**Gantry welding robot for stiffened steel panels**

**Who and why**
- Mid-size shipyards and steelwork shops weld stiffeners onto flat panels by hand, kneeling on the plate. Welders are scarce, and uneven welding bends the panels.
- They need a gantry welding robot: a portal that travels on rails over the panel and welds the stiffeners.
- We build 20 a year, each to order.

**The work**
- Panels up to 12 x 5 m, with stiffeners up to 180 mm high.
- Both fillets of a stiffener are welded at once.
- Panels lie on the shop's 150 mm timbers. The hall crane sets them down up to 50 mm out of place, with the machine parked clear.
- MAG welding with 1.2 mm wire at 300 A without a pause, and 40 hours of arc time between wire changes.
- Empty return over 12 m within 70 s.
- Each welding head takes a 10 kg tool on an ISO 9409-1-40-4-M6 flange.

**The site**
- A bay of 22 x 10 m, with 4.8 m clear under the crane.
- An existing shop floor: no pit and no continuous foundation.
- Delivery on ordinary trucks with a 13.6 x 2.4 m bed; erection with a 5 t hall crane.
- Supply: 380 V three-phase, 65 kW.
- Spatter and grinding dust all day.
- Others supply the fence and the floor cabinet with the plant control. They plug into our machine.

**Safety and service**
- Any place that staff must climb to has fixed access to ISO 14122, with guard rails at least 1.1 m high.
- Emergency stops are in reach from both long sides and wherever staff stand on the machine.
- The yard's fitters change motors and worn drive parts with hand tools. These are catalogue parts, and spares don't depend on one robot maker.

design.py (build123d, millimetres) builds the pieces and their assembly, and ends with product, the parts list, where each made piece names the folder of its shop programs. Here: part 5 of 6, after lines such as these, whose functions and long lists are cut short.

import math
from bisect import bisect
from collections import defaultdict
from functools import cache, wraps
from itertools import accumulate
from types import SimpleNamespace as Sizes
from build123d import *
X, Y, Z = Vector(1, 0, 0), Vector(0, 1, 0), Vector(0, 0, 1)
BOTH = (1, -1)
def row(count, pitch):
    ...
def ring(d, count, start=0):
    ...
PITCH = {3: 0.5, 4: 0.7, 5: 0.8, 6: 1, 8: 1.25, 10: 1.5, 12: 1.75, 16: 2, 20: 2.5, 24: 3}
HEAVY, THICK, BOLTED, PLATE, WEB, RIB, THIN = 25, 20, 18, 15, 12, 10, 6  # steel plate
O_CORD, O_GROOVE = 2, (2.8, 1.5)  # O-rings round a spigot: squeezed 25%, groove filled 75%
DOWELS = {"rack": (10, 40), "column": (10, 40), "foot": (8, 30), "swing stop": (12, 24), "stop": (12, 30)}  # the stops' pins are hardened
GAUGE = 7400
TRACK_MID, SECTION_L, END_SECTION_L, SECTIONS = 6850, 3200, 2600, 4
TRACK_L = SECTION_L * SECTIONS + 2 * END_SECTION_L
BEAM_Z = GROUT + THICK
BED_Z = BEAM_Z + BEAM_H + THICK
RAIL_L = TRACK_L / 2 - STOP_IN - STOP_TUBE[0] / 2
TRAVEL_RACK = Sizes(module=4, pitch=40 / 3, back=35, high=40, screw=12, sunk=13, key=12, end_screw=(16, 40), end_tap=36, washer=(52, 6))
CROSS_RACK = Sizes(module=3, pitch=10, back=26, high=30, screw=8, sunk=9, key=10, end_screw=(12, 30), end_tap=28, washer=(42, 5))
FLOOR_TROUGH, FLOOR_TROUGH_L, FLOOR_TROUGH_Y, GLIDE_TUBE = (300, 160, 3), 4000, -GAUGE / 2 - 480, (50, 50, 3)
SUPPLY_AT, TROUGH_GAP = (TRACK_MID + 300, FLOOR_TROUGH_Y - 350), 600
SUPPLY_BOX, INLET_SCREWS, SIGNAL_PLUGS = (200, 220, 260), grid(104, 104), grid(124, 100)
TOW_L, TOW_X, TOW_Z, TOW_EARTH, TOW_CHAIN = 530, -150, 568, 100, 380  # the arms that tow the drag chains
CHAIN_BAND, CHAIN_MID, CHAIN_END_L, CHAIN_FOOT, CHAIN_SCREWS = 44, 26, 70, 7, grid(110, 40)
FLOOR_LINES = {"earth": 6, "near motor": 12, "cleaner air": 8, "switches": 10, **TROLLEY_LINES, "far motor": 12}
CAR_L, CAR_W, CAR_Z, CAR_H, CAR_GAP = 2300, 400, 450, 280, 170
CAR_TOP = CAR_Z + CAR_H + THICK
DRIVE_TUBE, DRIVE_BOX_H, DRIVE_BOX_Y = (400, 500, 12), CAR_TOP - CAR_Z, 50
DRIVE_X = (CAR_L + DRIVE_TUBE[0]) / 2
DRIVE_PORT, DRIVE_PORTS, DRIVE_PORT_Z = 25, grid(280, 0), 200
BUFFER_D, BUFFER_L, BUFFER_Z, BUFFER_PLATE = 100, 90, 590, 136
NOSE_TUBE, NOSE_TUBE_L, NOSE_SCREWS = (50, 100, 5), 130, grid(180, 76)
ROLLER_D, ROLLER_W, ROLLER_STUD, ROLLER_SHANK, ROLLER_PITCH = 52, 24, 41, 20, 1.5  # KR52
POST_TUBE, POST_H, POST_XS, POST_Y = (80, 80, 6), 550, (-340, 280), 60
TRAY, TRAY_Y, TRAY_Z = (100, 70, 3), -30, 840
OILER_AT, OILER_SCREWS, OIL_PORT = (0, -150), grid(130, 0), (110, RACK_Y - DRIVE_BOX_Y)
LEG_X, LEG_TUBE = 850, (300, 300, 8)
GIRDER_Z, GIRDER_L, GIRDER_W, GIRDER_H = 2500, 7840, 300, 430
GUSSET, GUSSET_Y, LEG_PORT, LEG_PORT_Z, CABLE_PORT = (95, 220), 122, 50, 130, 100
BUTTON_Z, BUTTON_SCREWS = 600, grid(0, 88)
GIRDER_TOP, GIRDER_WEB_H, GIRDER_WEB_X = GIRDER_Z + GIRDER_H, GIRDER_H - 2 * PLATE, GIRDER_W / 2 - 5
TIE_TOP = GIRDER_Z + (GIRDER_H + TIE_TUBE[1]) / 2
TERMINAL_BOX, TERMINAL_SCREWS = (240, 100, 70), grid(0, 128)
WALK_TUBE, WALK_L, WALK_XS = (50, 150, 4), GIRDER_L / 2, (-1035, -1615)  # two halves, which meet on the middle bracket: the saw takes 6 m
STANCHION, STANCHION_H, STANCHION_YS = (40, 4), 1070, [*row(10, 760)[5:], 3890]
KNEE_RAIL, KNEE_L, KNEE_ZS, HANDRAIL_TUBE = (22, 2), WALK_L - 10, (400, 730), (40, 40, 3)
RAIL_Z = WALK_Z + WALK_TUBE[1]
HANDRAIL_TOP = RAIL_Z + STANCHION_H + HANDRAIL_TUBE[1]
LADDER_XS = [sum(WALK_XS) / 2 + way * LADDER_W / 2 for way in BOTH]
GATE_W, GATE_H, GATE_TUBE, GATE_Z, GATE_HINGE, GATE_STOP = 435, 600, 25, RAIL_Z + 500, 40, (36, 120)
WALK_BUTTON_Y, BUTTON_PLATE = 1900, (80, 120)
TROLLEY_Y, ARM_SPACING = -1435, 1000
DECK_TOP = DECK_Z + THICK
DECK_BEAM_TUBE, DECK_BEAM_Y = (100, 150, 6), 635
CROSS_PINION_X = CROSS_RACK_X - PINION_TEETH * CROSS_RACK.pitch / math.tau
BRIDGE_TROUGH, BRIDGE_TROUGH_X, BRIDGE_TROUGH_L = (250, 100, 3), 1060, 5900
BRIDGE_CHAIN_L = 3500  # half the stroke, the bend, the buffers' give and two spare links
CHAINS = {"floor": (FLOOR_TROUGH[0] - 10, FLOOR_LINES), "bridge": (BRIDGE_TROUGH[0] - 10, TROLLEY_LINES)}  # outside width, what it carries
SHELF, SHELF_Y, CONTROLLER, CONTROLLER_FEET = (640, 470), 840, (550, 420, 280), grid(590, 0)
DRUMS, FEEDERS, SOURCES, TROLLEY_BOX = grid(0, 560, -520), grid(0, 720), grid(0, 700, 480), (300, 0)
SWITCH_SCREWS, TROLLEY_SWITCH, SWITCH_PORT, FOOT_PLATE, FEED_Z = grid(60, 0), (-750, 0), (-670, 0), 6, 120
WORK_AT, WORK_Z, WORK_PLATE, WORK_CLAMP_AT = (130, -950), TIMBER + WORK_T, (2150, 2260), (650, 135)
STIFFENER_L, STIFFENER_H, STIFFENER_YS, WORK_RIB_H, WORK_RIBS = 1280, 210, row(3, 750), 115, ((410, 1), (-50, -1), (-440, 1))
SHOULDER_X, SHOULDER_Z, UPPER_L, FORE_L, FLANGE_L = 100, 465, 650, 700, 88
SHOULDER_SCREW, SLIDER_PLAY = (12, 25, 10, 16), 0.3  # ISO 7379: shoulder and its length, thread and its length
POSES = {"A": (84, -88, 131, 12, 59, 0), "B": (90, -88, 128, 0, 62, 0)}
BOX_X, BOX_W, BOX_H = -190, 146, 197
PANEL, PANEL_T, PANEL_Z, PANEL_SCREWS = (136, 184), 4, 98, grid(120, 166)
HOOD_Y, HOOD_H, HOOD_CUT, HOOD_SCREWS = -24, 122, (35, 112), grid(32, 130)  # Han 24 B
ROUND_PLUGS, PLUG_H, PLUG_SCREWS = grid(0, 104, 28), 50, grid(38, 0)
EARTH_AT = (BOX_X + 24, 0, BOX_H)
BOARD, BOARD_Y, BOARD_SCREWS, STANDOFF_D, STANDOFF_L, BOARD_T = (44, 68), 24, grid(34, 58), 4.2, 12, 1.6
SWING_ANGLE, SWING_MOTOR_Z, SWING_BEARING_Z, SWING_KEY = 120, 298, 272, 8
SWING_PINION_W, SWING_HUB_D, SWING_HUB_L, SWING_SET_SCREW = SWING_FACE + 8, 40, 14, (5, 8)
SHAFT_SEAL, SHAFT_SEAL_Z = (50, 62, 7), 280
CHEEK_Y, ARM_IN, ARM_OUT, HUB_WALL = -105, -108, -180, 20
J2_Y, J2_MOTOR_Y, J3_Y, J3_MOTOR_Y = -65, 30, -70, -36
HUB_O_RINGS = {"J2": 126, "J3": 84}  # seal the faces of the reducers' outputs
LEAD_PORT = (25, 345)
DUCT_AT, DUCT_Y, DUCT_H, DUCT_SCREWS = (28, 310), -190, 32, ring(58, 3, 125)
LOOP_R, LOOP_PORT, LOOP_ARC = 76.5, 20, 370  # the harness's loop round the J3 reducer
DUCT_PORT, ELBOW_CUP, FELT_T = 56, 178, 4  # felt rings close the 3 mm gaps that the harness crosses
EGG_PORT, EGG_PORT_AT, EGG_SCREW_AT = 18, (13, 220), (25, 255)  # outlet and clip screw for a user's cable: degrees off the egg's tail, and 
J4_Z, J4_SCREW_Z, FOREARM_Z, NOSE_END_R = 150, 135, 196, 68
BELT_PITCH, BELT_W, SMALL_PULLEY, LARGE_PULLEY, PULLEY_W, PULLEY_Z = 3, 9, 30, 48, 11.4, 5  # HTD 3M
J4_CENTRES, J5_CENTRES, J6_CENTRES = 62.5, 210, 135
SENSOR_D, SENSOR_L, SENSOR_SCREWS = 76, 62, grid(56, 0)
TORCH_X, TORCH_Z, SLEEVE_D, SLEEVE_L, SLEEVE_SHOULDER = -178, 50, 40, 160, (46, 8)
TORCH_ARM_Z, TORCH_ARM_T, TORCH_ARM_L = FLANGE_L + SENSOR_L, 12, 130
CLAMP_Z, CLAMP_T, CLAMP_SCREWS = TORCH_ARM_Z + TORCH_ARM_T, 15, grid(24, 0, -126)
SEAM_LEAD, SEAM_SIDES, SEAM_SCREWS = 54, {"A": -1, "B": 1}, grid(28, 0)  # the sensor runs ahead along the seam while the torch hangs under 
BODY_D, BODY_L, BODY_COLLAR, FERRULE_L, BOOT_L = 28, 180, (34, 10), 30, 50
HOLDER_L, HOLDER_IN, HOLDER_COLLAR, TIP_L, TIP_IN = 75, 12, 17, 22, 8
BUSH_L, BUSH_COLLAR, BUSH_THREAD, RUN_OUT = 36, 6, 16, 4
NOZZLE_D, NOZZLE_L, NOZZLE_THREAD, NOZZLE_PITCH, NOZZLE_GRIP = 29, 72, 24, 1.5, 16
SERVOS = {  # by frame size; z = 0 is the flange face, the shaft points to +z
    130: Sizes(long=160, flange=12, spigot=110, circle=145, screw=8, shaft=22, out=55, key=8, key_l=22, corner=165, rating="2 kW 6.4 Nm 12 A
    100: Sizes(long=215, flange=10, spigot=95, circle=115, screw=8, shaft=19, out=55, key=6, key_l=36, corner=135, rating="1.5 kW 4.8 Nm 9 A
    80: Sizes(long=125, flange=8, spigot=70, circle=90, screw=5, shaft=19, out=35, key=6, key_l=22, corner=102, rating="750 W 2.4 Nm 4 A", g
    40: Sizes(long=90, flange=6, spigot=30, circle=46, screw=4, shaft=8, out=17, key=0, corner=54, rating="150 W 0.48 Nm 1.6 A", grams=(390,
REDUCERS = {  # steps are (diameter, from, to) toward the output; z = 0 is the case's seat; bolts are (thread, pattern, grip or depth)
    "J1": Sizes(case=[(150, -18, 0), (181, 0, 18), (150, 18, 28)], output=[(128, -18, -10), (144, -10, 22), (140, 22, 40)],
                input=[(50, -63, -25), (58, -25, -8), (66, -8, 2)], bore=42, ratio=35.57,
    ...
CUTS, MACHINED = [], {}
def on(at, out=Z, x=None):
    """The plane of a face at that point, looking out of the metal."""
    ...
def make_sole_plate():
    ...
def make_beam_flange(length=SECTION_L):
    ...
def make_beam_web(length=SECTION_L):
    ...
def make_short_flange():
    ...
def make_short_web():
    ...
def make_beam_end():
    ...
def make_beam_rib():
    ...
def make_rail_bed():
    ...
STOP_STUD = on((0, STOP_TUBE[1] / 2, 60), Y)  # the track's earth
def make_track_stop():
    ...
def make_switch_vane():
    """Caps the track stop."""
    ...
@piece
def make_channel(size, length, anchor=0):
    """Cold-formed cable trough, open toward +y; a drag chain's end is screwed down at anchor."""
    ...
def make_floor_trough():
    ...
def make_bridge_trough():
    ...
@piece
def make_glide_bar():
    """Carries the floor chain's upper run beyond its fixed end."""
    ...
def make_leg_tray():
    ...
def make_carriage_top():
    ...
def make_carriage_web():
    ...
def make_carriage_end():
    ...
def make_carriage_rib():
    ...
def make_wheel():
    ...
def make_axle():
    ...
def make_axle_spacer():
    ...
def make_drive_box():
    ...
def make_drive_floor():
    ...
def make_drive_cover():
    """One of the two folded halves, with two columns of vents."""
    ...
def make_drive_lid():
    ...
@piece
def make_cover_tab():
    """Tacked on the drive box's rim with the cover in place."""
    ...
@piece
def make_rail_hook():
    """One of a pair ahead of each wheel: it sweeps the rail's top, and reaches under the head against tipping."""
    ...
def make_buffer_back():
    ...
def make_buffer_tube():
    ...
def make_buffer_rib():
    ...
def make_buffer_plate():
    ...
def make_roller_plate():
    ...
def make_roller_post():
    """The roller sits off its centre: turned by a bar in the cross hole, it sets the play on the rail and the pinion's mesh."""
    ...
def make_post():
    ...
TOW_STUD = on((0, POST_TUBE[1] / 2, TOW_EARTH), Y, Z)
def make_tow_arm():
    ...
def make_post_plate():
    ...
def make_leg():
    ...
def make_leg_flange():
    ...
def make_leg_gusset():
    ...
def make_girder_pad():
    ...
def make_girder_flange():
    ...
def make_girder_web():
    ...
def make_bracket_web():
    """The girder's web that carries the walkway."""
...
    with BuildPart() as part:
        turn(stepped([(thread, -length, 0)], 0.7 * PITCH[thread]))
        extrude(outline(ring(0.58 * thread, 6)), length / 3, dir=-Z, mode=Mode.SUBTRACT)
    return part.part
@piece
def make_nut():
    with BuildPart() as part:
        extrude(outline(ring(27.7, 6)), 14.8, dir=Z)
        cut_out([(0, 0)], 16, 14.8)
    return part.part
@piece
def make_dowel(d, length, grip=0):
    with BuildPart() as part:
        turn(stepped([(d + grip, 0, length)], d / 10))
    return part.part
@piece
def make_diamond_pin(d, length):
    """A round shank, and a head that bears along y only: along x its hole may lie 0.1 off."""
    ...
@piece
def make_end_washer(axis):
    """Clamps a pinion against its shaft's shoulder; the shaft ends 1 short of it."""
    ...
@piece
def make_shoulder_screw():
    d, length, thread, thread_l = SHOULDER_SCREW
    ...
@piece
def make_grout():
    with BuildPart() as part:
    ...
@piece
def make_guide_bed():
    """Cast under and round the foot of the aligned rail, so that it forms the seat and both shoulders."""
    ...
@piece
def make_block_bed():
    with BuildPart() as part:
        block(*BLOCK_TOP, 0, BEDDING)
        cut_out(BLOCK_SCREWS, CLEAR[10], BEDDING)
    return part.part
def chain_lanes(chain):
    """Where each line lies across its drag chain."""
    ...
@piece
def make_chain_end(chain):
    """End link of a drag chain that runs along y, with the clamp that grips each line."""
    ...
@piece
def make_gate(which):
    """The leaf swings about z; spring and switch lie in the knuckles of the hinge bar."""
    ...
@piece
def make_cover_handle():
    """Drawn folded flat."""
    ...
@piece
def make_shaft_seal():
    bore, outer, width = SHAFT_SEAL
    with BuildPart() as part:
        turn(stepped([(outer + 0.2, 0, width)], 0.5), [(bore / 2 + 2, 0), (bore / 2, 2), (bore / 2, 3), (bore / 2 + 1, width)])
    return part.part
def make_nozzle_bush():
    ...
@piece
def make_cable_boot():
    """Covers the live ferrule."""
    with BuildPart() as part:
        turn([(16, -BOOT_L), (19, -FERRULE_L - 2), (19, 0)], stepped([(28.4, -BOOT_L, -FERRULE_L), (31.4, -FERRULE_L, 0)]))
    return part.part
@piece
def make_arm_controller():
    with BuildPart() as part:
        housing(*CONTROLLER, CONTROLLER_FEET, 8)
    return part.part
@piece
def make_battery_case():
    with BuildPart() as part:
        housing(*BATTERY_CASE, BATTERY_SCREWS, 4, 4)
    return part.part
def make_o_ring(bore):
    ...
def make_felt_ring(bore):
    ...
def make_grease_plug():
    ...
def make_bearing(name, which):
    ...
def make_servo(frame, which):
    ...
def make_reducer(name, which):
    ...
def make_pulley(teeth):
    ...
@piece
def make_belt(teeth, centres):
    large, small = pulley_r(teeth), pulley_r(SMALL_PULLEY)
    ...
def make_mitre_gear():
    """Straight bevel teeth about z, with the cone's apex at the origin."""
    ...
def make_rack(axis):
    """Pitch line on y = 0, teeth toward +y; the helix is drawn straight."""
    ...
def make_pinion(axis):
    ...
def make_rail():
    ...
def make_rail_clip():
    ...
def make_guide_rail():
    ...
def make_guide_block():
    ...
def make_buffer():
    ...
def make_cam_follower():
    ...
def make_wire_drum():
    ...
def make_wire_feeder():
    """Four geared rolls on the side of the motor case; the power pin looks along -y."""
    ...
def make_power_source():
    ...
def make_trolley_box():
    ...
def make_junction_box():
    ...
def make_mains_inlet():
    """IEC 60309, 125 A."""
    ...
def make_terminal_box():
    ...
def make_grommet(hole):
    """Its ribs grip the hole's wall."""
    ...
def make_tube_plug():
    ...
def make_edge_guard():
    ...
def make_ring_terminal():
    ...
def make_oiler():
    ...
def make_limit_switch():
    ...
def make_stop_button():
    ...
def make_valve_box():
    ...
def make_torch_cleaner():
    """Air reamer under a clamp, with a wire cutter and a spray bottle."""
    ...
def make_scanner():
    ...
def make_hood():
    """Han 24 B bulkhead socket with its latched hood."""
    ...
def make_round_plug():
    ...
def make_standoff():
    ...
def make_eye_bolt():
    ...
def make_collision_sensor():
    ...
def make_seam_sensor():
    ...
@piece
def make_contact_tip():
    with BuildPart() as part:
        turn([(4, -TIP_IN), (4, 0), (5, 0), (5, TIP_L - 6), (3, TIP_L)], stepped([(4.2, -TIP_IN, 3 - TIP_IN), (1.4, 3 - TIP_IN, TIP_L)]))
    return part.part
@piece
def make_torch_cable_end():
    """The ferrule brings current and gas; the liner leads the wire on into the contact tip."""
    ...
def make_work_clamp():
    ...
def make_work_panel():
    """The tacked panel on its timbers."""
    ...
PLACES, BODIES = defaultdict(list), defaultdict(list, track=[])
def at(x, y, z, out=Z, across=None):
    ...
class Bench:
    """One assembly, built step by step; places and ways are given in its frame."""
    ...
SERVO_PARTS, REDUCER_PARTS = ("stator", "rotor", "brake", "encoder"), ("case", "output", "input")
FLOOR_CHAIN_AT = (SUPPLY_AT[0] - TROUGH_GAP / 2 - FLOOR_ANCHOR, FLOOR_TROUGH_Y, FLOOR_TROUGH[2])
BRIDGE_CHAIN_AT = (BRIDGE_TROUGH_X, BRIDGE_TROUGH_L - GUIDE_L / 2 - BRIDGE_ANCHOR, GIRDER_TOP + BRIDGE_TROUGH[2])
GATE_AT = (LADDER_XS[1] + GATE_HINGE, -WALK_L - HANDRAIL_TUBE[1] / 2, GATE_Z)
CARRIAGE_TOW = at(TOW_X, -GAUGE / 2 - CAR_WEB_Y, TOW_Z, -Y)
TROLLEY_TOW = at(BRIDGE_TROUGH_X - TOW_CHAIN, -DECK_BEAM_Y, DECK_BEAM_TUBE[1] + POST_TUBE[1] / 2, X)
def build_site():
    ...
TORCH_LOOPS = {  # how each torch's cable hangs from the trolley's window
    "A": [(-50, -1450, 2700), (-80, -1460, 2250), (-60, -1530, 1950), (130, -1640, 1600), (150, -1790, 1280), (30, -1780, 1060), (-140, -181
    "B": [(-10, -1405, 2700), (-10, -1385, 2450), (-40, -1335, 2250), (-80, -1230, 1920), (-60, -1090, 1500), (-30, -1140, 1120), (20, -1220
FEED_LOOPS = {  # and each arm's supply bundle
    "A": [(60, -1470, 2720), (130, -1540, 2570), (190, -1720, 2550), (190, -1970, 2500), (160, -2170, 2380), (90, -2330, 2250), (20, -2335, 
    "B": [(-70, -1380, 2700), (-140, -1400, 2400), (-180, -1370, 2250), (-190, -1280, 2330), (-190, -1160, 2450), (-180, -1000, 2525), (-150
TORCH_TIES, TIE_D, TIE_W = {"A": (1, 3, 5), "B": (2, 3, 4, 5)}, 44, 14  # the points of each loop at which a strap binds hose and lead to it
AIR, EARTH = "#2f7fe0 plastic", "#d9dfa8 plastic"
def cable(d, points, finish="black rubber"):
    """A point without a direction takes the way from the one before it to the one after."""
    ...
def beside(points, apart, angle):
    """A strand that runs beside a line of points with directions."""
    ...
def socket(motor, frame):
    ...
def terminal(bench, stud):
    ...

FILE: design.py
def wire_floor(site, tracks):
    (box_x, box_y), (clamp_x, clamp_y), lane = SUPPLY_AT, WORK_CLAMP_AT, -GAUGE / 2 - 290
    for s in row(2, 20):  # a work lead for each power source, under the track beam
        cable(18, site.via((box_x + 100, box_y - s, 10, X), (box_x + 200 + s, box_y + 100, 10, Y), (box_x + 200 + s, lane - 100, 10, Y), (box_x + 100, lane + s, 10, -X),
                           (1550, lane + s, 10, -X), (1420 + s, lane + 130, 10, Y), (1380 + s, -2620, 10), (1295 + s, -2000, 10), (1290 + s, 300, 10, Y), (1100, 600 + s, 10, -X),
                           (clamp_x - s, clamp_y + 150, WORK_Z + 30, -Y), (clamp_x - s, clamp_y + 25, WORK_Z + 35, -Y)))
    end = TRACK_MID + TRACK_L / 2
    cable(6, site.via((box_x + 100, box_y - 60, 10, X), (box_x + 500, box_y - 60, 4, X), (end - 600, box_y - 60, 4, X), (end - 300, box_y + 200, 4, Y),
                      (end - 300, lane, 4, Y), (end - 250, lane + 110, BED_Z, Z))
          + terminal(tracks[1].earthed, STOP_STUD), EARTH)


def wire_portal(site, portal, deck, travel_motors, cross_motor):
    """Between their end links the drag chains are drawn as two side bands that bend with the lines."""
    near, far, y, box_x = -GAUGE / 2, GAUGE / 2, FLOOR_TROUGH_Y, TROLLEY_BOX[0] + 100
    port_z, back = CAR_TOP + THICK + LEG_PORT_Z, LEG_X + GIRDER_W / 2 + 12

    floor_lanes, bridge_lanes, half = chain_lanes("floor"), chain_lanes("bridge"), CHAIN_END_L / 2

    def floor_chain(lane):
        low, over = FLOOR_CHAIN_AT[2] + CHAIN_MID, TOW_Z + POST_TUBE[1] / 2 + CHAIN_MID
        return (site.via((FLOOR_CHAIN_AT[0] - half, y + lane, low, -X), (-500, y + lane, low, -X))
                + portal.via((-800, y + lane, (low + over) / 2, Z), (-500, y + lane, over, X), (TOW_X - half, y + lane, over, X)))

    def from_floor(line):
        lane, low, over = floor_lanes[line], FLOOR_CHAIN_AT[2] + CHAIN_MID, TOW_Z + POST_TUBE[1] / 2 + CHAIN_MID
        return (site.via((SUPPLY_AT[0] + 0.9 * lane, SUPPLY_AT[1] + 110, low, Y), (SUPPLY_AT[0] - 260, y + lane, low, -X))
                + floor_chain(lane) + portal.via((TOW_X + half + 10, y + lane, over, X)))

    tow_top = DECK_BEAM_TUBE[1] + POST_TUBE[1] + CHAIN_MID

    def bridge_chain(lane):
        x, low = BRIDGE_TROUGH_X + lane, BRIDGE_CHAIN_AT[2] + CHAIN_MID
        bend = (DECK_TOP + tow_top - low) / 2
        bend_y = (BRIDGE_CHAIN_L - math.pi * bend + BRIDGE_CHAIN_AT[1] + TROLLEY_Y - DECK_BEAM_Y) / 2 + half
        return (portal.via((x, BRIDGE_CHAIN_AT[1] + half, low, Y), (x, bend_y, low, Y))
                + deck.via((x, bend_y + bend - TROLLEY_Y, tow_top - bend, Z), (x, bend_y - TROLLEY_Y, tow_top, -Y), (x, half - DECK_BEAM_Y, tow_top, -Y)))

    def to_trolley(line):
        lane, tow = bridge_lanes[line], -DECK_BEAM_Y - half - 10
        x = BRIDGE_TROUGH_X + lane
        return (portal.via((x, near + 330, GIRDER_TOP + 170, Y), (x, near + 760, BRIDGE_CHAIN_AT[2] + CHAIN_MID, Y)) + bridge_chain(lane)
                + deck.via((x, tow, tow_top, -Y), (BRIDGE_TROUGH_X - 130, tow - 160 - lane, tow_top + 50, -X), (BRIDGE_TROUGH_X - 275 - lane, tow, tow_top + 100, Y)))

    def up_outside(line, v):
        return from_floor(line) + portal.via((back - 150, near - 420 + v, 800), (back + 20, near - 130 + v, 1300, Z), (back + 30, near - 130 + v, GIRDER_Z - 300, Z),
                                             (back + 115, near - 110 + v, GIRDER_Z - 40, Z))

    def over_girder(line, v):
        return up_outside(line, v) + portal.via((back + 115, near - 110 + v, GIRDER_TOP, Z)) + to_trolley(line)

    for chain, run in (("floor", floor_chain), ("bridge", bridge_chain)):
        for lane in row(2, CHAINS[chain][0] - CHAIN_BAND):
            cable(CHAIN_BAND, run(lane), "black plastic")
    for line, v, u in (("mains A", 9, -85), ("control", -12.5, -25)):
        cable(FLOOR_LINES[line], from_floor(line) + portal.via((400, near + v, port_z, X), (LEG_X - 120, near + v, port_z, X), (LEG_X, near + v, port_z + 120, Z), (LEG_X, near + v, GIRDER_TOP + 10, Z))
              + to_trolley(line) + deck.via((CROSS_PINION_X, u, 340, -X), (box_x, u, 200, -X)))
    for line, v, (source_x, source_y) in zip(("work A", "work B"), (34, 56), SOURCES):
        cable(FLOOR_LINES[line], over_girder(line, v) + deck.via((source_x + 290, source_y - 90, 420, Y), (source_x + 210, source_y, 420, -X)))
    for line, v, u, finish in (("mains B", -22, -55, "black rubber"), ("gas", 16, 0, "black rubber"), ("air", 0, 20, AIR)):
        cable(FLOOR_LINES[line], over_girder(line, v) + deck.via((CROSS_PINION_X, u, 340, -X), (box_x, u, 230, -X)), finish)
    cable(6, from_floor("earth") + portal.via((TOW_X + 110, y - 20, TOW_Z + 110, Y), (TOW_X + 70, y + 170, TOW_Z + 90, Y)) + terminal(portal.moved(CARRIAGE_TOW), TOW_STUD), EARTH)
    cable(6, deck.via((box_x, -90, 40, X), (700, -130, 40, X), (850, -400, 200, -Y), (850, -DECK_BEAM_Y + 50, 250, -Y)) + terminal(deck.moved(TROLLEY_TOW), TOW_STUD), EARTH)

    motor_z, port_x, wall = CAR_Z + DRIVE_PORT_Z, DRIVE_X + DRIVE_PORTS[1][0], DRIVE_BOX_Y + DRIVE_TUBE[1] / 2
    cable(12, from_floor("near motor") + portal.via((port_x - 110, near - wall - 130, motor_z, X), (port_x, near - wall - 20, motor_z, Y), (port_x, near - wall + 15, motor_z, Y),
                                           (port_x - 15, near - wall + 75, motor_z + 45)) + socket(travel_motors[1], 130))
    cable(12, up_outside("far motor", 76) + portal.via((back + 20, near + 260, GIRDER_Z + 60, Y), (back, 0, GIRDER_Z + 60, Y), (back + 20, far - 150, GIRDER_Z + 60, Y),
                                              (back + 20, far + 130, GIRDER_Z + 60, Y), (back + 20, far + 230, GIRDER_Z - 40, -Z), (back + 20, far + 240, 1300, -Z),
                                              (port_x, far + wall + 110, motor_z + 90, -Z), (port_x, far + wall + 20, motor_z, -Y), (port_x, far + wall - 15, motor_z, -Y),
                                              (port_x - 15, far + wall - 75, motor_z + 45)) + socket(travel_motors[0], 130))
    cable(8, deck.via((box_x, 0, 150, X)) + socket(cross_motor, 80))
    cable(5, deck.via((box_x - 200, 95, 30, -X), (60, 95, -5), (-100, 95, 20), (-400, 0, 5, -X), (SWITCH_PORT[0] + 20, 0, 20, -X), (*SWITCH_PORT, 0, -Z), (*SWITCH_PORT, -24, -Z),
                      (TROLLEY_SWITCH[0] + 20, 0, -45, -X)))

    def in_leg(x, side, lane, port=0):
        """Through the leg's port on that side, if any, and up out of the girder."""
        u, v = ring(76, 6, 30)[lane]
        leg_y, inward = side * far, -math.copysign(1, x)
        entry = [(x + port * reach, leg_y, port_z + 14 * (-1) ** lane, X * -port) for reach in (175, 120)] * abs(port)
        return portal.via(*entry, (x + u, leg_y + v, (port_z if port else button_z) + 120, Z), (x + u, leg_y + v, GIRDER_TOP + 10, Z),
                          (x + inward * 150, leg_y + 14 * lane - 35, GIRDER_TOP + 50, X * inward))

    def up_leg(d, start, x, side, lane, port=0):
        """On to the terminal box on the end tie."""
        inward = -math.copysign(1, x)
        cable(d, start + in_leg(x, side, lane, port) + portal.via((-inward * TERMINAL_BOX[0] / 2, side * far + 14 * lane - 35, TIE_TOP + 30, X * inward)))

    button_z, switch_z, switch_x = CAR_TOP + THICK + BUTTON_Z, BUFFER_Z + NOSE_TUBE[1] / 2 + RIB + 25, BOLTED + NOSE_TUBE_L / 2
    for side in BOTH:
        for x in row(2, 2 * LEG_X):
            up_leg(6, portal.via((x, side * (far + LEG_TUBE[1] / 2), button_z, Y * -side)), x, side, 1 if side > 0 else 4)
        oil_x, oil_y = DRIVE_X + DRIVE_PORTS[0][0], side * (far + DRIVE_BOX_Y + OILER_AT[1])
        up_leg(6, portal.via((DRIVE_X + 50, oil_y, CAR_Z + 60, X), (oil_x, oil_y + side * 120, motor_z, Y * side), (oil_x, side * (far + wall + 15), motor_z, Y * side),
                             (DRIVE_X, side * (far + wall + 50), 800, -X), (1090, side * (far + 220), port_z, Y * -side)), LEG_X, side, 0, 1)
        floor = portal.moved(Pos(DRIVE_X, side * (far + DRIVE_BOX_Y), CAR_Z) * Rot(0, 0, 90 - 90 * side))
        cable(4, floor.via((50, OILER_AT[1] + 30, 30, X), (OIL_PORT[0], 0, 40, Y), (*OIL_PORT, 5, -Z), (*OIL_PORT, -THICK, -Z)), "white plastic")  # oil drips on the rack's teeth
    up_leg(5, portal.via((-CAR_L / 2 - switch_x, near + 20, switch_z, Y), (-CAR_L / 2 - 40, near + 110, 780, Z)), -LEG_X, -1, 2, -1)
    up_leg(5, portal.via((DRIVE_X + DRIVE_TUBE[0] / 2 + switch_x, near + 20, switch_z, Y), (1630, near + 110, switch_z + 5, Y), (1540, near + 225, 800, -X),
                         (1160, near + 225, 800, -X), (1090, near + 100, 880, -Y)), LEG_X, -1, 5, 1)
    for x, way in zip(POST_XS, (-1, 1)):
        up_leg(6, portal.via((x + way * 70, far - 20, port_z + 120, X * way)), way * LEG_X, 1, 2 if way > 0 else 0, -way)
    up_leg(10, from_floor("switches") + portal.via((20, near - 300, 800, Y), (-300, near, port_z + 14, -X)), -LEG_X, -1, 0, 1)
    rail_x, box_z = WALK_XS[0] + HANDRAIL_TUBE[0] / 2 + 8, TIE_TOP + 30

    def down_corner(side, u):
        """Down the walkway's inner corner post, and over the girder to the terminal box."""
        post_y = side * (STANCHION_YS[-1] + u)
        return portal.via((rail_x, post_y, RAIL_Z + 200, -Z), (rail_x, post_y, RAIL_Z + 80, -Z), (rail_x + 150, post_y, GIRDER_TOP + 30, X),
                          (-200, post_y, box_z, X), (u - 60, side * (far + TERMINAL_BOX[1] / 2), box_z, Y * -side))

    for side in BOTH:  # the walkway's stop buttons
        cable(6, portal.via((WALK_XS[0] + 22, side * (WALK_BUTTON_Y + 34), HANDRAIL_TOP + RIB + 25, Y * side), (rail_x, side * (WALK_BUTTON_Y + 250), HANDRAIL_TOP - 45, Y * side),
                            (rail_x, side * (STANCHION_YS[-1] - 60), HANDRAIL_TOP - 45, Y * side), (rail_x, side * STANCHION_YS[-1], HANDRAIL_TOP - 105, -Z)) + down_corner(side, 0))
    gate_x, gate_y = GATE_AT[0] - GATE_HINGE + 14, GATE_AT[1]
    cable(6, portal.via((gate_x, gate_y, GATE_Z - GATE_TUBE / 2 - 30, -Z), (gate_x, gate_y - 26, RAIL_Z + 60, -Z), (gate_x, gate_y - 26, RAIL_Z - 30, -Z), (gate_x + 60, gate_y, RAIL_Z - 55, X),
                        (LADDER_XS[0] - 90, gate_y, RAIL_Z - 55, X), (LADDER_XS[0] - 10, gate_y - 26, RAIL_Z - 55, X), (WALK_XS[0] + 60, gate_y - 26, RAIL_Z - 55, X)) + down_corner(-1, 12)[3:])
    link_x = LEG_X - GIRDER_WEB_X - 6
    cable(8, portal.via((30, near + TERMINAL_BOX[1] / 2, TIE_TOP + 30, Y), (link_x - 150, near + 150, TIE_TOP - 60, X), (link_x, near + 400, TIE_TOP - 80, Y),
                        (link_x, far - 400, TIE_TOP - 80, Y), (link_x - 150, far - 150, TIE_TOP - 60, -X), (30, far - TERMINAL_BOX[1] / 2, TIE_TOP + 30, Y)))

    down = [[body, spot, [-c for c in way]] for body, spot, way in in_leg(-LEG_X, 1, 5, 1)[::-1]]  # air to the valve boxes and torch cleaners
    cable(8, from_floor("cleaner air") + portal.via((40, near - 300, 780, Y), (-300, near, port_z - 14, -X)) + in_leg(-LEG_X, -1, 5, 1)
          + portal.via((80 - link_x, near + 150, GIRDER_TOP + 20), (-link_x, near + 400, TIE_TOP - 80, Y), (-link_x, far - 400, TIE_TOP - 80, Y), (80 - link_x, far - 120, GIRDER_TOP + 20))
          + down + portal.via((POST_XS[0] - 70, far - 20, port_z + 80, X)), AIR)
    cable(8, portal.via((POST_XS[0] + 70, far - 20, port_z + 80, X), (-150, far + TRAY_Y, TRAY_Z + 10, X), (90, far + TRAY_Y, TRAY_Z + 10, X), (POST_XS[1] - 70, far - 20, port_z + 80, X)), AIR)
    for x in POST_XS:
        cable(10, portal.via((x - 96, far + POST_Y + 10, CAR_TOP + POST_H + 180, -X), (x - 150, far + 60, CAR_TOP + 560, -Z), (x - 140, far + 10, CAR_TOP + 400, -Z), (x - 70, far - 15, CAR_TOP + 320, X)))


def rolling_loop(elbow, angle, r):
    """One lead of the ribbon round the J3 reducer: out along the upper arm's face, round a bend that rolls, and back along the cup's floor."""
    start = angle - 90
    turn_at, bend = (start - 180 - LOOP_ARC) / 2, 15
    outer, inner = J3_Y - 3.5 - 2 * bend, J3_Y - 3.5

    def spot(degrees, y, way):
        t = math.radians(degrees)
        return r * math.cos(t), y, r * math.sin(t), Vector(math.sin(t), 0, -math.cos(t)) * way if way else Y

    out = [spot(start - 25 + (turn_at - start + 25) * k / 6, outer + 6 * (k == 0), 1) for k in range(7)]
    return elbow.via(*out, spot(turn_at - math.degrees(bend / r), inner - bend, 0), spot(turn_at, inner, -1), spot(-205, inner - 8, -1))

def wire_arm(tag, side, deck, scanner, arm):
    base, turret, upper, elbow, fore, _, flange = arm.links
    hall, lead = Bench(Location(), "trolley"), SEAM_SIDES[tag]
    (_, feeder_y), (source_x, source_y), (drum_x, drum_y) = (pair[side < 0] for pair in (FEEDERS, SOURCES, DRUMS))
    torch = cable(28, deck.via((0, feeder_y - side * 150, FEED_Z, Y * -side), (-25 + 15 * side, side * 30, -40, -Z)) + hall.via(*TORCH_LOOPS[tag])
                  + flange.via((TORCH_X, 0, TORCH_Z - BOOT_L, Z), (TORCH_X, 0, TORCH_Z - FERRULE_L, Z)))
    cable(8, deck.via((TROLLEY_BOX[0] - 100, side * 70, 160, -X)) + beside(torch[:-2], 19, 40)[1:]  # air, which keeps the seam sensor's window clean
          + flange.via((TORCH_X - 32, 0, TORCH_Z - BOOT_L), (TORCH_X - 52, lead * SEAM_LEAD, CLAMP_Z - 10), (TORCH_X - 28, lead * SEAM_LEAD, CLAMP_Z + 55, Vector(1, 0, 1))), AIR)
    cable(5, deck.via((TROLLEY_BOX[0] - 100, side * 70, 140, -X)) + beside(torch[:-2], 17, 200)[1:] + flange.via((TORCH_X + 26, 0, TORCH_Z - FERRULE_L - 30), (-SENSOR_D / 2, 0, FLANGE_L + 30, X)))
    for body, spot, way in (torch[2 + k] for k in TORCH_TIES[tag]):
        cable(TIE_D, [[body, [round(c, 2) for c in Vector(spot) + Vector(way) * u], way] for u in row(2, TIE_W)], AIR)
    cable(4, flange.via((0, lead * SENSOR_D / 2, FLANGE_L + 30, Y * lead), (-60, lead * 62, TORCH_ARM_Z - 10, -X), (TORCH_X + 28, lead * SEAM_LEAD, CLAMP_Z + 45, -X)))
    cable(10, deck.via((drum_x, drum_y, 980, Z), (drum_x / 2, side * 420, 1120), (0, side * 560, 700, -Z), (0, side * 555, FEED_Z + 60, -Z), (0, feeder_y + side * 130, FEED_Z, Y * -side)))
    for d, v in ((18, 0), (8, 90)):  # arc current and control, from source to feeder
        cable(d, deck.via((source_x - 210, source_y + side * v, 50, -X), (75, feeder_y + side * v, 50, -X)))
    cable(8, deck.via((TROLLEY_BOX[0] - 70, side * 110, 50, Y * side), (75, feeder_y - side * 90, 50, -X)))  # gas to the feeder's valve
    cable(16, deck.via((TROLLEY_BOX[0] + 40, side * 110, 200, Y * side), (TROLLEY_BOX[0] + 40, source_y - side * 150, 200, Y * side)))

    panel = base.moved(at(BOX_X, 0, PANEL_Z, -X))
    x, y, _ = FEED_LOOPS[tag][0]
    front = side * (SHELF_Y - CONTROLLER[1] / 2)
    for d, u in ((12, 240), (8, 220)):  # the controller's supply; its bus and stop lines
        cable(d, deck.via((u, side * 60, SUPPLY_BOX[2], Z), (u, side * 150, 350, Y * side), (u, front, 350, Y * side)))
    drop = deck.via((2 * x, front, 300, Y * -side), (2 * x, side * 260, 300, Y * -side), (x, y - TROLLEY_Y, -30, -Z))
    feed = cable(18, drop + hall.via(*FEED_LOOPS[tag]) + panel.via((HOOD_Y, 0, PANEL_T + HOOD_H, -Z)))
    for (u, v), angle in zip(ROUND_PLUGS, (0, 180)):
        cable(11, beside(feed[:-2], 17, angle) + panel.via((u, v * 0.7, PLUG_H + 70, -Z), (u, v, PANEL_T + PLUG_H, -Z)))
    cable(5, beside(feed[:-1], 13, 90) + base.via((BOX_X - 110, 0, 190), (BOX_X - 50, 0, 215, X)) + terminal(base, on(EARTH_AT, Z, -X)), EARTH)
    cable(6, beside(feed[:3], 16, 200) + deck.via((60 * -side, side * 70, -330, -Z), (140 * -side, side * 180, -720)) + scanner.via((0, -25, 30, Y)))

    inlet = panel.via((HOOD_Y, 0, -18, -Z)) + base.via((-55, 0, 100, X), (0, 0, 155, Z), (0, 0, SWING_BEARING_Z + 6, Z))
    lead_x, lead_z = LEAD_PORT
    outlet = turret.via((lead_x - 8, -12, lead_z - 24, Vector(0.4, 0, 1)), (lead_x, 14, lead_z, Y), (lead_x, 32, lead_z, Y))
    cable(9, beside(inlet, 7, 0) + beside(outlet, 4.5, 0) + turret.via((lead_x, 135, 350, Y), (-36, 170, 380, -X), (-131, 150, 425), (-151, 115, 445, -Y)) + socket(arm.motors[0], 100))
    cable(9, beside(inlet, 7, 80) + beside(outlet, 4.5, 180) + turret.via((70, 105, 335)) + socket(arm.motors[1], 130))
    run = Vector(SHOULDER_X - DUCT_AT[0], 0, SHOULDER_Z - DUCT_AT[1]).normalized()
    mid = DUCT_Y - DUCT_H / 2
    trunk = (inlet + turret.via((DUCT_AT[0] - 8, -42, DUCT_AT[1], Vector(0.4, -1, 0)), (DUCT_AT[0], -90, DUCT_AT[1], -Y), (DUCT_AT[0], mid + 28, DUCT_AT[1], -Y),
                                (*(Vector(DUCT_AT[0], mid, DUCT_AT[1]) + run * 28), run), (*(Vector(SHOULDER_X, mid, SHOULDER_Z) - run * 28), run))
             + upper.via((0, mid + 28, 0, Y), (0, -149, 29, Z), (0, -148, 100, Z), (0, ARM_MID, UPPER_L / 2, Z), (0, -150, UPPER_L - LOOP_R - 28, Z), (0, ARM_IN - 8, UPPER_L - LOOP_R, Y)))
    strands = [beside(trunk, 3.6, angle) + rolling_loop(elbow, POSES[tag][2], LOOP_R + 1 + out) + beside(elbow.via((-LOOP_R, J3_Y + 7, 0, Y)), 3.6, angle)
               for angle, out in zip((135, 225, 315, 45), row(4, 5))]
    cable(5, strands[0] + elbow.via((-78, 25, 0, Y)) + socket(arm.motors[2], 80))
    cable(5, strands[1] + elbow.via((-70, -10, -35), (0, 0, -75, X), (85, 0, -40), (106, 0, 8, Z)) + socket(arm.motors[3], 40))
    # The wrist's two leads part at plugs behind the elbow's hatch, which frees the J4 belt; they are drawn whole
    motor_z = FORE_L - J5_CENTRES
    tails = ([(-31, -13, motor_z - 20, Z), (-31, -13, motor_z + 28, Z), (-15.5, -13, motor_z + 43.5, X), (0, -13, motor_z + 28, -Z)], [(30, 13, motor_z - 20, Z), (30, 13, motor_z + 20, Z)])
    for strand, shift, motor, tail in zip(strands[2:], (-4, 4), arm.motors[4:], tails):
        cable(5, strand + elbow.via((-70, -20 + shift, 35), (-28, shift, 56, X), (0, shift, 84, Z)) + fore.via((0, shift, FOREARM_Z + 10, Z), (0, shift, 400, Z), *tail) + socket(motor, 40))
    (u, v), board_z = ROUND_PLUGS[0], PANEL_T - STANDOFF_L - BOARD_T  # the motors' leads are made up behind the hood
    cable(4, panel.via((u, -v, -14, -Z), (u, -39, -32, Y), (BOARD_Y, -26, board_z, Z)))
    cable(4, panel.via((BOARD_Y, 26, board_z, -Z), (0, 26, -42, -X), (HOOD_Y, 26, -18, Z)))
    cable(3, panel.via((BOARD_Y, 0, PANEL_T, -Z), (BOARD_Y, 0, board_z - 14, -Z), (BOARD_Y + 7, 7, board_z - 24), (BOARD_Y + 14, 14, board_z - 14, Z), (BOARD_Y + 14, 14, board_z, Z)))
    cable(6, panel.via((u, v, -14, -Z), (0, v - 4, -44, -X), (HOOD_Y, v - 8, -18, Z)))


ABOVE = {"A": (-24, -35, 82, 106, 18, -89), "B": (24, -35, 82, -106, 18, 89)}
WELDING = {"A": (-19.3, -13.2, 43.3, 46.3, 18.8, -30.9), "B": (19.3, -13.2, 43.3, -46.3, 18.8, 30.9)}  # torches at 45 degrees, sensors ahead on the seam
TORCH_AHEAD, RIB_ROOM = 100, 50
RIB_AT = [WORK_AT[0] + x + TORCH_AHEAD for x, _ in WORK_RIBS]


def arms_to(poses):
    return {f"{tag} J{k + 1}": round(angle - POSES[tag][k], 1) for tag, pose in poses.items() for k, angle in enumerate(pose)}


SHOW = [{"move": {"travel": RIB_AT[0] - RIB_ROOM, "cross": WORK_AT[1] - TROLLEY_Y, **arms_to(ABOVE)}, "seconds": 1.4},
        {"move": arms_to(WELDING), "seconds": 0.6},
        {"move": {"travel": RIB_AT[1] + RIB_ROOM}, "seconds": 1, "steady": True},
        {"move": arms_to(ABOVE), "seconds": 0.5},
        {"move": {"travel": RIB_AT[1] - RIB_ROOM}, "seconds": 0.3},
        {"move": arms_to(WELDING), "seconds": 0.5},
        {"move": {"travel": RIB_AT[2] + RIB_ROOM}, "seconds": 1, "steady": True},
        {"move": arms_to(ABOVE), "seconds": 0.5},
        {"move": {"travel": 2500, "cross": 2900, **arms_to(POSES)}, "seconds": 2}]


# ================================================================ parts list
STEEL, GREEN, YELLOW, WHITE, BLACK = "mild steel S235", "#b6e3cb paint", "#f0a61c paint", "#eef3f1 paint", "#17181a paint"
MADE = [
    (STEEL, GREEN, ["Beam flange", "Beam web", "Short flange", "Short web", "Beam end", "Beam rib", "Track stop", "Carriage top", "Carriage web",
        "Carriage end", "Carriage rib", "Drive box", "Drive floor", "Buffer back", "Buffer tube", "Buffer rib", "Buffer plate", "Roller plate",
        "Roller post", "Switch vane", "Tow arm", "Walkway foot", "Post", "Post plate", "Leg", "Leg flange", "Leg gusset", "Girder pad",
        "Girder flange", "Girder web", "Bracket web", "Diaphragm", "End tie", "Lashing lug", "Walkway beam", "Joist", "Walkway deck", "Guide seat",
        "Rack seat", "Switch dog", "Column", "Column head", "Column foot", "Column gusset", "Cover tab"]),
    (STEEL, YELLOW, ["Wall plate", "Bracket arm", "Bracket brace", "Bracket pad", "Bracket cap", "Toe board", "Stanchion", "Knee rail", "Handrail",
        "End rail", "Rung", "Ladder stile", "Ladder stay", "Trolley deck", "Deck beam", "Hanger side", "Hanger end", "Hanger floor", "Scanner bar",
        "End handrail", "Cage hoop", "Cage strap", "Gate stop", "Button plate", "Controller shelf", "Cross plate"]),
    ("steel DC01", YELLOW, ["Drive cover", "Drive lid"]),
    (STEEL, "#7a3328 paint", ["Sole plate"]),
    (STEEL, "#4c5560 paint", ["Rail bed", "Foot block", "Rail hook"]),
    (STEEL, "#8b918d paint", ["Floor trough", "Bridge trough", "Leg tray", "Glide bar"]),
    ("alloy steel 42CrMo4", "blackened steel", ["Wheel"]),
    ("case-hardening steel 16MnCr5", "steel", ["Swing gear", "Swing pinion"]),
    ("steel C45", "blackened steel", ["Axle", "Axle spacer", "Cross shaft", "Trunnion", "Harness tube", "Wrist tube", "Bearing spacer", "Shoulder ring", "Elbow ring"]),
    ("cast iron", WHITE, ["Base", "Turret"]),
    ("aluminium A356", WHITE, ["Upper arm", "Elbow", "Forearm", "Wrist"]),
    ("aluminium 6061-T6", WHITE, ["Elbow nose", "Torch arm"]),
    ("aluminium 6061-T6", BLACK, ["Torch clamp"]),
    ("PA12", WHITE, ["Shoulder cap", "Elbow cap", "Elbow hatch", "Harness duct", "Wrist cover"]),
    ("steel DC01", WHITE, ["Motor guard"]),
    ("steel DC01", BLACK, ["Connector panel"]),
    (STEEL, "zinc steel", ["Motor plate", "Swing stop"]),
    ("FR4", "green plastic", ["Encoder board"]),
    ("phenolic laminate", "black plastic", ["Torch sleeve", "Neck jacket"]),
    ("brass C360", "brass", ["Torch body", "Tip holder"]),
    ("copper", "nickel", ["Nozzle"]),
    ("copper", "copper", ["Torch neck"]),
]
O_RINGS = {"Reducer O-ring": spigot("J1", "case", 0), "Motor O-ring": SERVOS[100].spigot, "J2 motor O-ring": SERVOS[130].spigot, "J2 output O-ring": HUB_O_RINGS["J2"],
           "J3 case O-ring": spigot("J3", "case", 0), "J3 motor O-ring": SERVOS[80].spigot, "J3 output O-ring": HUB_O_RINGS["J3"]}
GATE = "self-closing three-bar ladder gate 500 x 600, weld-on, with spring hinge and two-channel hinge switch 24 V"


def bought(name, finish, grams, part=None, stud=None, pitch=None, material="steel"):
    """A bought part's line; its tapped holes are read off its model, and a stud is (thread, how far down from z = 0 it ends[, and begins])."""
    line = {"bought": name, "finish": finish, "material": material, "grams": grams, "threads": threads_of(part) if part else []}
    if stud:
        line["threads"].append({"male": True, "d": stud[0], "pitch": pitch or PITCH[stud[0]], "from": [0, 0, -sum(stud[2:])], "to": [0, 0, -stud[1]]})
    return line


def threads_of(part):
    return [{"male": False, "d": cut.thread, "pitch": PITCH[cut.thread], "from": list(cut.plane.from_local_coords((*p, 0))),
             "to": list(cut.plane.from_local_coords((*p, -cut.thread_depth)))}
            for cut in MACHINED[id(part)] if cut.kind == "hole" and cut.thread for p in cut.points]

def parts_list():
    pieces = {name: {"folder": name.lower().replace(" ", "_"), "material": material, "finish": finish} for material, finish, names in MADE for name in names}
    pieces |= {name: {"bought": "ISO4762 " + name.split()[1], "finish": "blackened steel"} for name in PLACES if name.startswith("Screw")}
    pieces |= {name: {"bought": "ISO2338 " + name.split()[1]} for name in PLACES if name.startswith("Dowel")}
    for (d, length), grams in ((DOWELS["swing stop"], 21), (DOWELS["stop"], 26)):
        pieces[f"Dowel {d}x{length}"] = bought(f"hardened and ground dowel pin {d} x {length}, p6", "steel", grams)
    pieces |= {name: {"bought": f"ORING {bore}x{O_CORD}"} for name, bore in O_RINGS.items()}
    for frame, servo in SERVOS.items():
        for part, grams in zip(SERVO_PARTS, servo.grams):
            name = f"AC servo motor {frame} frame 200 V {servo.rating} with 24 V brake and absolute encoder"
            pieces[f"Servo {frame} {part}"] = bought(name, "steel" if part == "rotor" else BLACK, grams)
    gearing = {"J1": "hollow cycloidal reducer RV-27C with centre gear", "J2": "cycloidal reducer RV-60N 121:1", "J3": "cycloidal reducer RV-25N 126:1",
               "J4": "hollow strain wave reducer size 20 50:1", "J5": "flat strain wave reducer size 20 80:1", "J6": "strain wave reducer size 14 50:1",
               "travel": "planetary gearbox size 142 64:1 with long output bearing", "cross": "planetary gearbox size 115 40:1"}
    for name, unit in REDUCERS.items():
        for part, grams in zip(REDUCER_PARTS, unit.grams):
            pieces[f"{name.capitalize()} reducer {part}"] = bought(gearing[name] + ", sealed", "steel", grams, make_reducer(name, part))
    for name, kind, grams in (("22212", "sealed spherical roller bearing", 1150), ("6810", "sealed ball bearing", 52), ("6811", "sealed ball bearing", 83),
                              ("RA11008", "sealed crossed-roller bearing with one-piece rings, CRBS1108AUU, the size of", 150)):
        pieces |= {f"Bearing {name} {part}": bought(f"{kind} {name}", "steel", round(grams * share)) for part, share in (("inner", 0.35), ("outer", 0.65))}
    pieces |= {f"Bearing 608 {part}": {"bought": "BEARING 608"} for part in ("inner", "outer")}
    pieces |= {f"Grommet {d}": bought(f"ribbed cable grommet {d} mm", "black rubber", d // 5, material="rubber") for d in (DRIVE_PORT, LEG_PORT, CABLE_PORT)}
    return pieces | {
        "Set screw": {"bought": "ISO4026 M3x6"},
        "Pinion set screw": {"bought": "ISO4026 M{}x{}".format(*SWING_SET_SCREW)},
        "Grease plug": {"bought": "ISO4026 M8x10"},
        "Diamond pin 4x14": bought("hardened diamond locating pin 4 x 14, press-fit shank", "steel", 1),
        "Diamond pin 10x24": bought("hardened diamond locating pin 10 x 24, press-fit shank", "steel", 12),
        "Travel end washer": bought("hardened shaft end washer {} x {} for M16".format(*TRAVEL_RACK.washer), "blackened steel", 88),
        "Cross end washer": bought("hardened shaft end washer {} x {} for M12".format(*CROSS_RACK.washer), "blackened steel", 48),
        "Jack screw": {"bought": f"ISO4026 M16x{BEAM_Z}"},
        "Nut M16": {"bought": "ISO4032 M16", "finish": "blackened steel"},
        "Shoulder screw": bought("shoulder screw ISO 7379 12 x 25", "blackened steel", 45, stud=SHOULDER_SCREW[2:]),
        "Shaft seal": bought("radial shaft seal {} x {} x {} NBR".format(*SHAFT_SEAL), "black rubber", 14, material="rubber NBR"),
        "Grout": bought("epoxy grout", "#7a3328 plastic", 1600, material="resin"),
        "Guide bed": bought("steel-filled epoxy bedding resin, 3.4 kg", "#4c5560 plastic", 3400, material="resin"),
        "Block bed": bought("steel-filled epoxy bedding resin, 60 g", "#4c5560 plastic", 60, material="resin"),
        "Floor chain end": bought("gliding drag chain 200 x 38 inside, R 300, 8.7 m: end link with strain relief", "black plastic", 900, material="plastic"),
        "Bridge chain end": bought(f"drag chain 150 x 38 inside, R 160, {BRIDGE_CHAIN_L / 1000} m: end link with strain relief", "black plastic", 750, material="plastic"),
        "Gate hinge": bought(GATE, YELLOW, 2100),
        "Gate leaf": bought(GATE, YELLOW, 3300),
        "Cover handle": bought("weld-on folding handle 120", YELLOW, 260),
        "Arm controller": bought("fan-cooled robot controller 380 V 3 kW with six amplifiers and power supply, 200 V, 24 V and 5 V out", "#c9ccc8 paint", 40000),
        "Battery case": bought("encoder battery 3.6 V 8.5 Ah, primary cell ER26500 with fuse, case, lead and plug", "black plastic", 85, material="plastic"),
        "Cable boot": bought("torch cable boot", "black rubber", 25, material="rubber"),
        "Nozzle bush": bought("nozzle insulator 500 A, glass-mica between threaded brass sleeves", "#e6e2d6 paint", 45, make_nozzle_bush(),
                              (NOZZLE_THREAD, -BUSH_COLLAR - NOZZLE_GRIP, -BUSH_COLLAR), NOZZLE_PITCH, "ceramic"),
        "Standoff": {"bought": f"STANDOFF M3x{STANDOFF_L}"},
        "Anchor": bought("resin anchor 20 mm with washer and nut", "steel", 220),
        "Rail": bought(f"crane rail QU70 x {RAIL_L:.0f}, head machined", "blackened steel", 450000),
        "Rail clip": bought("adjustable rail clip for QU70", "blackened steel", 1800),
        "Travel rack": bought("hardened and ground rack and pinion set module 4", "blackened steel", 21500),
        "Travel pinion": bought("hardened and ground rack and pinion set module 4", "steel", 1350),
        "Cross rack": bought("hardened and ground rack and pinion set module 3", "blackened steel", 12000),
        "Cross pinion": bought("hardened and ground rack and pinion set module 3", "steel", 540),
        "Guide rail": bought("linear guide size 35 with flanged blocks", "steel", 43000),
        "Guide block": bought("linear guide size 35 with flanged blocks", "steel", 1560, make_guide_block()),
        "Buffer": bought("polyurethane crane buffer 100 x 90 with M12 stud", "#d8281e plastic", 700, stud=(12, 14), material="polyurethane"),
        "Cam follower": bought("cam follower KR52", "steel", 460, stud=(20, ROLLER_STUD, ROLLER_SHANK), pitch=ROLLER_PITCH),
        "Oiler": bought("automatic lubricator 24 V 20 W", "grey plastic", 2500, material="plastic"),
        "Limit switch": bought("inductive limit switch 24 V, 15 mm range", "yellow plastic", 150, material="plastic"),
        "Stop button": bought("emergency stop button in its box, two channels 24 V", "#d8281e plastic", 220, material="plastic"),
        "Torch cleaner": bought("pneumatic torch cleaner with wire cutter", "#1f3f9a paint", 11000, make_torch_cleaner()),
        "Valve box": bought("solenoid valve box 24 V 5 W", "#dfe8e2 paint", 2000),
        "Wire drum": bought("drum of 1.2 mm welding wire 250 kg", "#b8925a paint", 265000),
        "Wire feeder": bought("four-roll wire feeder 42 V 150 W with gas valve, on insulating feet", BLACK, 7000),
        "Power source": bought("fan-cooled MAG power source 500 A, 380 V 25 kW", "#35507a paint", 75000),
        "Junction box": bought("supply box with isolator, fuses, earth bar, glands and couplings for gas and air", "#c9ccc8 paint", 7000, make_junction_box()),
        "Trolley box": bought("distribution box with fuses, cross-axis amplifier, 24 V power supply, remote I/O, earth bar, glands and manifolds for gas and air", "#c9ccc8 paint", 7000),
        "Mains inlet": bought("mains inlet plug IEC 60309, 380 V 125 A, three poles and earth", "#d8281e plastic", 750, material="plastic"),
        "Terminal box": bought("terminal box with remote I/O 24 V", "#c9ccc8 paint", 1200),
        "Shoulder felt": bought(f"felt sealing ring {DUCT_PORT} x {FELT_T}", "grey felt", 1, material="felt"),
        "Elbow felt": bought(f"felt sealing ring {ELBOW_CUP} x {FELT_T}", "grey felt", 3, material="felt"),
        "Tube plug": bought("ribbed tube plug 22 x 2", "black rubber", 3, material="rubber"),
        "Blanking plug": bought(f"ribbed blanking plug {EGG_PORT}", "black rubber", 3, material="rubber"),
        "Edge guard": bought("edge protection profile", "black rubber", 110, material="rubber"),
        "Ring terminal": bought("ring terminal M6 16 mm2", "nickel", 8, material="copper"),
        "Work clamp": bought("work clamp 600 A with switchable magnet", "#d8281e paint", 1100, material="magnet"),
        "Scanner": bought("laser scanner 24 V 12 W", "#3c4040 paint", 1600, material="aluminium"),
        "Hood": bought("heavy connector Han 24 B modular, 8 contacts of 40 A and 32 of 16 A, bulkhead socket with gasket and hood", "#b4bfd0 paint", 650, material="aluminium"),
        "Round plug": bought("keyed round connector 20 mm, flanged socket with gasket and plug", "black plastic", 50, material="plastic"),
        "Eye bolt": bought("eye bolt DIN 580 M8", WHITE, 60, stud=(8, 13)),
        "Pulley 30": bought("timing pulley HTD 3M 30 teeth", "aluminium", 17, make_pulley(SMALL_PULLEY), material="aluminium"),
        "Pulley 48": bought("timing pulley HTD 3M 48 teeth", "aluminium", 45, make_pulley(LARGE_PULLEY), material="aluminium"),
        "J4 belt": bought("timing belt HTD 243-3M-9", "black rubber", 6, material="rubber"),
        "J5 belt": bought("timing belt HTD 510-3M-9", "black rubber", 12, material="rubber"),
        "J6 belt": bought("timing belt HTD 360-3M-9", "black rubber", 9, material="rubber"),
        "Mitre gear": bought("hardened mitre gear module 1.25 20 teeth", "steel", 35, make_mitre_gear()),
        "Collision sensor": bought("torch collision sensor 24 V", "#3c4040 paint", 650, make_collision_sensor(), material="aluminium"),
        "Seam sensor": bought("laser seam sensor 24 V 6 W", BLACK, 350, make_seam_sensor(), material="aluminium"),
        "Contact tip": bought("contact tip M8 x 30 for 1.2 wire", "copper", 16, stud=(8, TIP_IN), material="copper"),
        "Torch cable end": bought("torch cable's end fitting 350 A, with wire liner", "brass", 230, stud=(16, -18), material="brass"),
        "Work panel": bought("stiffened steel panel, tacked", "#6d6565 paint", 620000) | {"prop": True}}


def copies(name, part):
    return [place * part for place in PLACES[name]]


if __name__ == "__main__":
    order = build_site()
    assembly = Compound(children=[
        *copies("Sole plate", make_sole_plate()),  # Sole plate
        *copies("Anchor", make_anchor()),  # Anchor
        *copies("Short flange", make_short_flange()),  # Short flange
        *copies("Short web", make_short_web()),  # Short web
        *copies("Beam rib", make_beam_rib()),  # Beam rib
        *copies("Beam end", make_beam_end()),  # Beam end
        *copies("Beam flange", make_beam_flange()),  # Beam flange
        *copies("Beam web", make_beam_web()),  # Beam web
        *copies("Rail bed", make_rail_bed()),  # Rail bed
        *copies("Track stop", make_track_stop()),  # Track stop
        *copies("Ring terminal", make_ring_terminal()),  # Ring terminal
        *copies("Rail", make_rail()),  # Rail
        *copies("Switch vane", make_switch_vane()),  # Switch vane
        *copies("Rail clip", make_rail_clip()),  # Rail clip
        *copies("Travel rack", make_rack("travel")),  # Travel rack
        *copies("Floor trough", make_floor_trough()),  # Floor trough
        *copies("Junction box", make_junction_box()),  # Junction box
        *copies("Mains inlet", make_mains_inlet()),  # Mains inlet
        *copies("Hood", make_hood()),  # Hood
        *copies("Work panel", make_work_panel()),  # Work panel
        *copies("Work clamp", make_work_clamp()),  # Work clamp
        *copies("Carriage top", make_carriage_top()),  # Carriage top
        *copies("Carriage web", make_carriage_web()),  # Carriage web
        *copies("Carriage rib", make_carriage_rib()),  # Carriage rib
        *copies("Carriage end", make_carriage_end()),  # Carriage end
        *copies("Drive box", make_drive_box()),  # Drive box
        *copies("Drive floor", make_drive_floor()),  # Drive floor
        *copies("Wheel", make_wheel()),  # Wheel
        *copies("Bearing 22212 inner", make_bearing("22212", "inner")),  # Bearing 22212 inner
        *copies("Bearing 22212 outer", make_bearing("22212", "outer")),  # Bearing 22212 outer
        *copies("Axle spacer", make_axle_spacer()),  # Axle spacer
        *copies("Axle", make_axle()),  # Axle
        *copies("Buffer back", make_buffer_back()),  # Buffer back
        *copies("Buffer tube", make_buffer_tube()),  # Buffer tube
        *copies("Roller plate", make_roller_plate()),  # Roller plate
        *copies("Buffer rib", make_buffer_rib()),  # Buffer rib
        *copies("Buffer plate", make_buffer_plate()),  # Buffer plate
        *copies("Roller post", make_roller_post()),  # Roller post
        *copies("Cam follower", make_cam_follower()),  # Cam follower
        *copies("Buffer", make_buffer()),  # Buffer
        *copies("Travel reducer case", make_reducer("travel", "case")),  # Travel reducer case
        *copies("Travel reducer output", make_reducer("travel", "output")),  # Travel reducer output
        *copies("Travel reducer input", make_reducer("travel", "input")),  # Travel reducer input
        *copies("Travel pinion", make_pinion("travel")),  # Travel pinion
        *copies("Servo 130 stator", make_servo(130, "stator")),  # Servo 130 stator
        *copies("Servo 130 rotor", make_servo(130, "rotor")),  # Servo 130 rotor
        *copies("Servo 130 brake", make_servo(130, "brake")),  # Servo 130 brake
        *copies("Servo 130 encoder", make_servo(130, "encoder")),  # Servo 130 encoder
        *copies("Grommet 25", make_grommet(DRIVE_PORT)),  # Grommet 25
        *copies("Oiler", make_oiler()),  # Oiler
        *copies("Drive cover", make_drive_cover()),  # Drive cover
        *copies("Drive lid", make_drive_lid()),  # Drive lid
        *copies("Leg", make_leg()),  # Leg
        *copies("Leg flange", make_leg_flange()),  # Leg flange
        *copies("Leg gusset", make_leg_gusset()),  # Leg gusset
        *copies("Grommet 50", make_grommet(LEG_PORT)),  # Grommet 50
        *copies("Stop button", make_stop_button()),  # Stop button
        *copies("Limit switch", make_limit_switch()),  # Limit switch
        *copies("Tow arm", make_tow_arm()),  # Tow arm
        *copies("Post", make_post()),  # Post
        *copies("Post plate", make_post_plate()),  # Post plate
        *copies("Torch cleaner", make_torch_cleaner()),  # Torch cleaner
        *copies("Valve box", make_valve_box()),  # Valve box
        *copies("Leg tray", make_leg_tray()),  # Leg tray
        *copies("Girder flange", make_girder_flange()),  # Girder flange
        *copies("Girder pad", make_girder_pad()),  # Girder pad
        *copies("Diaphragm", make_diaphragm()),  # Diaphragm
        *copies("Girder web", make_girder_web()),  # Girder web
        *copies("Lashing lug", make_lashing_lug()),  # Lashing lug
        *copies("Guide seat", make_guide_seat()),  # Guide seat
        *copies("Bracket web", make_bracket_web()),  # Bracket web
        *copies("End tie", make_end_tie()),  # End tie
        *copies("Rack seat", make_rack_seat()),  # Rack seat
        *copies("Bridge trough", make_bridge_trough()),  # Bridge trough
        *copies("Switch dog", make_switch_dog()),  # Switch dog
        *copies("Grommet 100", make_grommet(CABLE_PORT)),  # Grommet 100
        *copies("Terminal box", make_terminal_box()),  # Terminal box
        *copies("Guide rail", make_guide_rail()),  # Guide rail
        *copies("Guide block", make_guide_block()),  # Guide block
        *copies("Cross rack", make_rack("cross")),  # Cross rack
        *copies("Wall plate", make_wall_plate()),  # Wall plate
        *copies("Bracket arm", make_bracket_arm()),  # Bracket arm
        *copies("Bracket brace", make_bracket_brace()),  # Bracket brace
        *copies("Bracket cap", make_bracket_cap()),  # Bracket cap
        *copies("Bracket pad", make_bracket_pad()),  # Bracket pad
        *copies("Walkway beam", make_walkway_beam()),  # Walkway beam
        *copies("Walkway foot", make_walkway_foot()),  # Walkway foot
        *copies("Joist", make_joist()),  # Joist
        *copies("Walkway deck", make_walkway_deck()),  # Walkway deck
        *copies("Stanchion", make_stanchion()),  # Stanchion
        *copies("Toe board", make_toe_board()),  # Toe board
        *copies("Knee rail", make_knee_rail()),  # Knee rail
        *copies("Blanking plug", make_tube_plug()),  # Blanking plug
        *copies("Tube plug", make_tube_plug()),  # Tube plug
        *copies("End rail", make_end_rail()),  # End rail
        *copies("Handrail", make_handrail()),  # Handrail
        *copies("Rung", make_rung()),  # Rung
        *copies("Ladder stile", make_ladder_stile()),  # Ladder stile
        *copies("Ladder stay", make_ladder_stay()),  # Ladder stay
        *copies("Trolley deck", make_trolley_deck()),  # Trolley deck
        *copies("Deck beam", make_deck_beam()),  # Deck beam
        *copies("Hanger side", make_hanger_side()),  # Hanger side
        *copies("Hanger end", make_hanger_end()),  # Hanger end
        *copies("Hanger floor", make_hanger_floor()),  # Hanger floor
        *copies("Edge guard", make_edge_guard()),  # Edge guard
        *copies("Cross reducer case", make_reducer("cross", "case")),  # Cross reducer case
        *copies("Cross reducer output", make_reducer("cross", "output")),  # Cross reducer output
        *copies("Cross reducer input", make_reducer("cross", "input")),  # Cross reducer input
        *copies("Cross pinion", make_pinion("cross")),  # Cross pinion
        *copies("Servo 80 stator", make_servo(80, "stator")),  # Servo 80 stator
        *copies("Servo 80 rotor", make_servo(80, "rotor")),  # Servo 80 rotor
        *copies("Servo 80 brake", make_servo(80, "brake")),  # Servo 80 brake
        *copies("Servo 80 encoder", make_servo(80, "encoder")),  # Servo 80 encoder
        *copies("Wire drum", make_wire_drum()),  # Wire drum
        *copies("Wire feeder", make_wire_feeder()),  # Wire feeder
        *copies("Power source", make_power_source()),  # Power source
        *copies("Trolley box", make_trolley_box()),  # Trolley box
        *copies("Column foot", make_column_foot()),  # Column foot
        *copies("Column", make_column()),  # Column
        *copies("Column gusset", make_column_gusset()),  # Column gusset
        *copies("Column head", make_column_head()),  # Column head
        *copies("Scanner bar", make_scanner_bar()),  # Scanner bar
        *copies("Scanner", make_scanner()),  # Scanner
        *copies("Turret", make_turret()),  # Turret
        *copies("Reducer O-ring", make_o_ring(O_RINGS["Reducer O-ring"])),  # Reducer O-ring
        *copies("Motor O-ring", make_o_ring(O_RINGS["Motor O-ring"])),  # Motor O-ring
        *copies("J1 reducer case", make_reducer("J1", "case")),  # J1 reducer case
        *copies("J1 reducer output", make_reducer("J1", "output")),  # J1 reducer output
        *copies("J1 reducer input", make_reducer("J1", "input")),  # J1 reducer input
        *copies("Swing gear", make_swing_gear()),  # Swing gear
        *copies("Bearing 6810 inner", make_bearing("6810", "inner")),  # Bearing 6810 inner
        *copies("Bearing 6810 outer", make_bearing("6810", "outer")),  # Bearing 6810 outer
        *copies("Grease plug", make_grease_plug()),  # Grease plug
        *copies("Base", make_base()),  # Base
        *copies("Harness tube", make_harness_tube()),  # Harness tube
        *copies("Connector panel", make_connector_panel()),  # Connector panel
        *copies("Standoff", make_standoff()),  # Standoff
        *copies("Encoder board", make_encoder_board()),  # Encoder board
        *copies("Round plug", make_round_plug()),  # Round plug
        *copies("Servo 100 stator", make_servo(100, "stator")),  # Servo 100 stator
        *copies("Servo 100 rotor", make_servo(100, "rotor")),  # Servo 100 rotor
        *copies("Servo 100 brake", make_servo(100, "brake")),  # Servo 100 brake
        *copies("Servo 100 encoder", make_servo(100, "encoder")),  # Servo 100 encoder
        *copies("Swing pinion", make_swing_pinion()),  # Swing pinion
        *copies("J2 reducer case", make_reducer("J2", "case")),  # J2 reducer case
        *copies("J2 reducer output", make_reducer("J2", "output")),  # J2 reducer output
        *copies("J2 reducer input", make_reducer("J2", "input")),  # J2 reducer input
        *copies("Motor guard", make_motor_guard()),  # Motor guard
        *copies("Upper arm", make_upper_arm()),  # Upper arm
        *copies("Eye bolt", make_eye_bolt()),  # Eye bolt
        *copies("Elbow", make_elbow()),  # Elbow
        *copies("Elbow felt", make_felt_ring(ELBOW_CUP)),  # Elbow felt
        *copies("J3 reducer case", make_reducer("J3", "case")),  # J3 reducer case
        *copies("J3 reducer output", make_reducer("J3", "output")),  # J3 reducer output
        *copies("J3 reducer input", make_reducer("J3", "input")),  # J3 reducer input
        *copies("Forearm", make_forearm()),  # Forearm
        *copies("Wrist", make_wrist()),  # Wrist
        *copies("J5 reducer case", make_reducer("J5", "case")),  # J5 reducer case
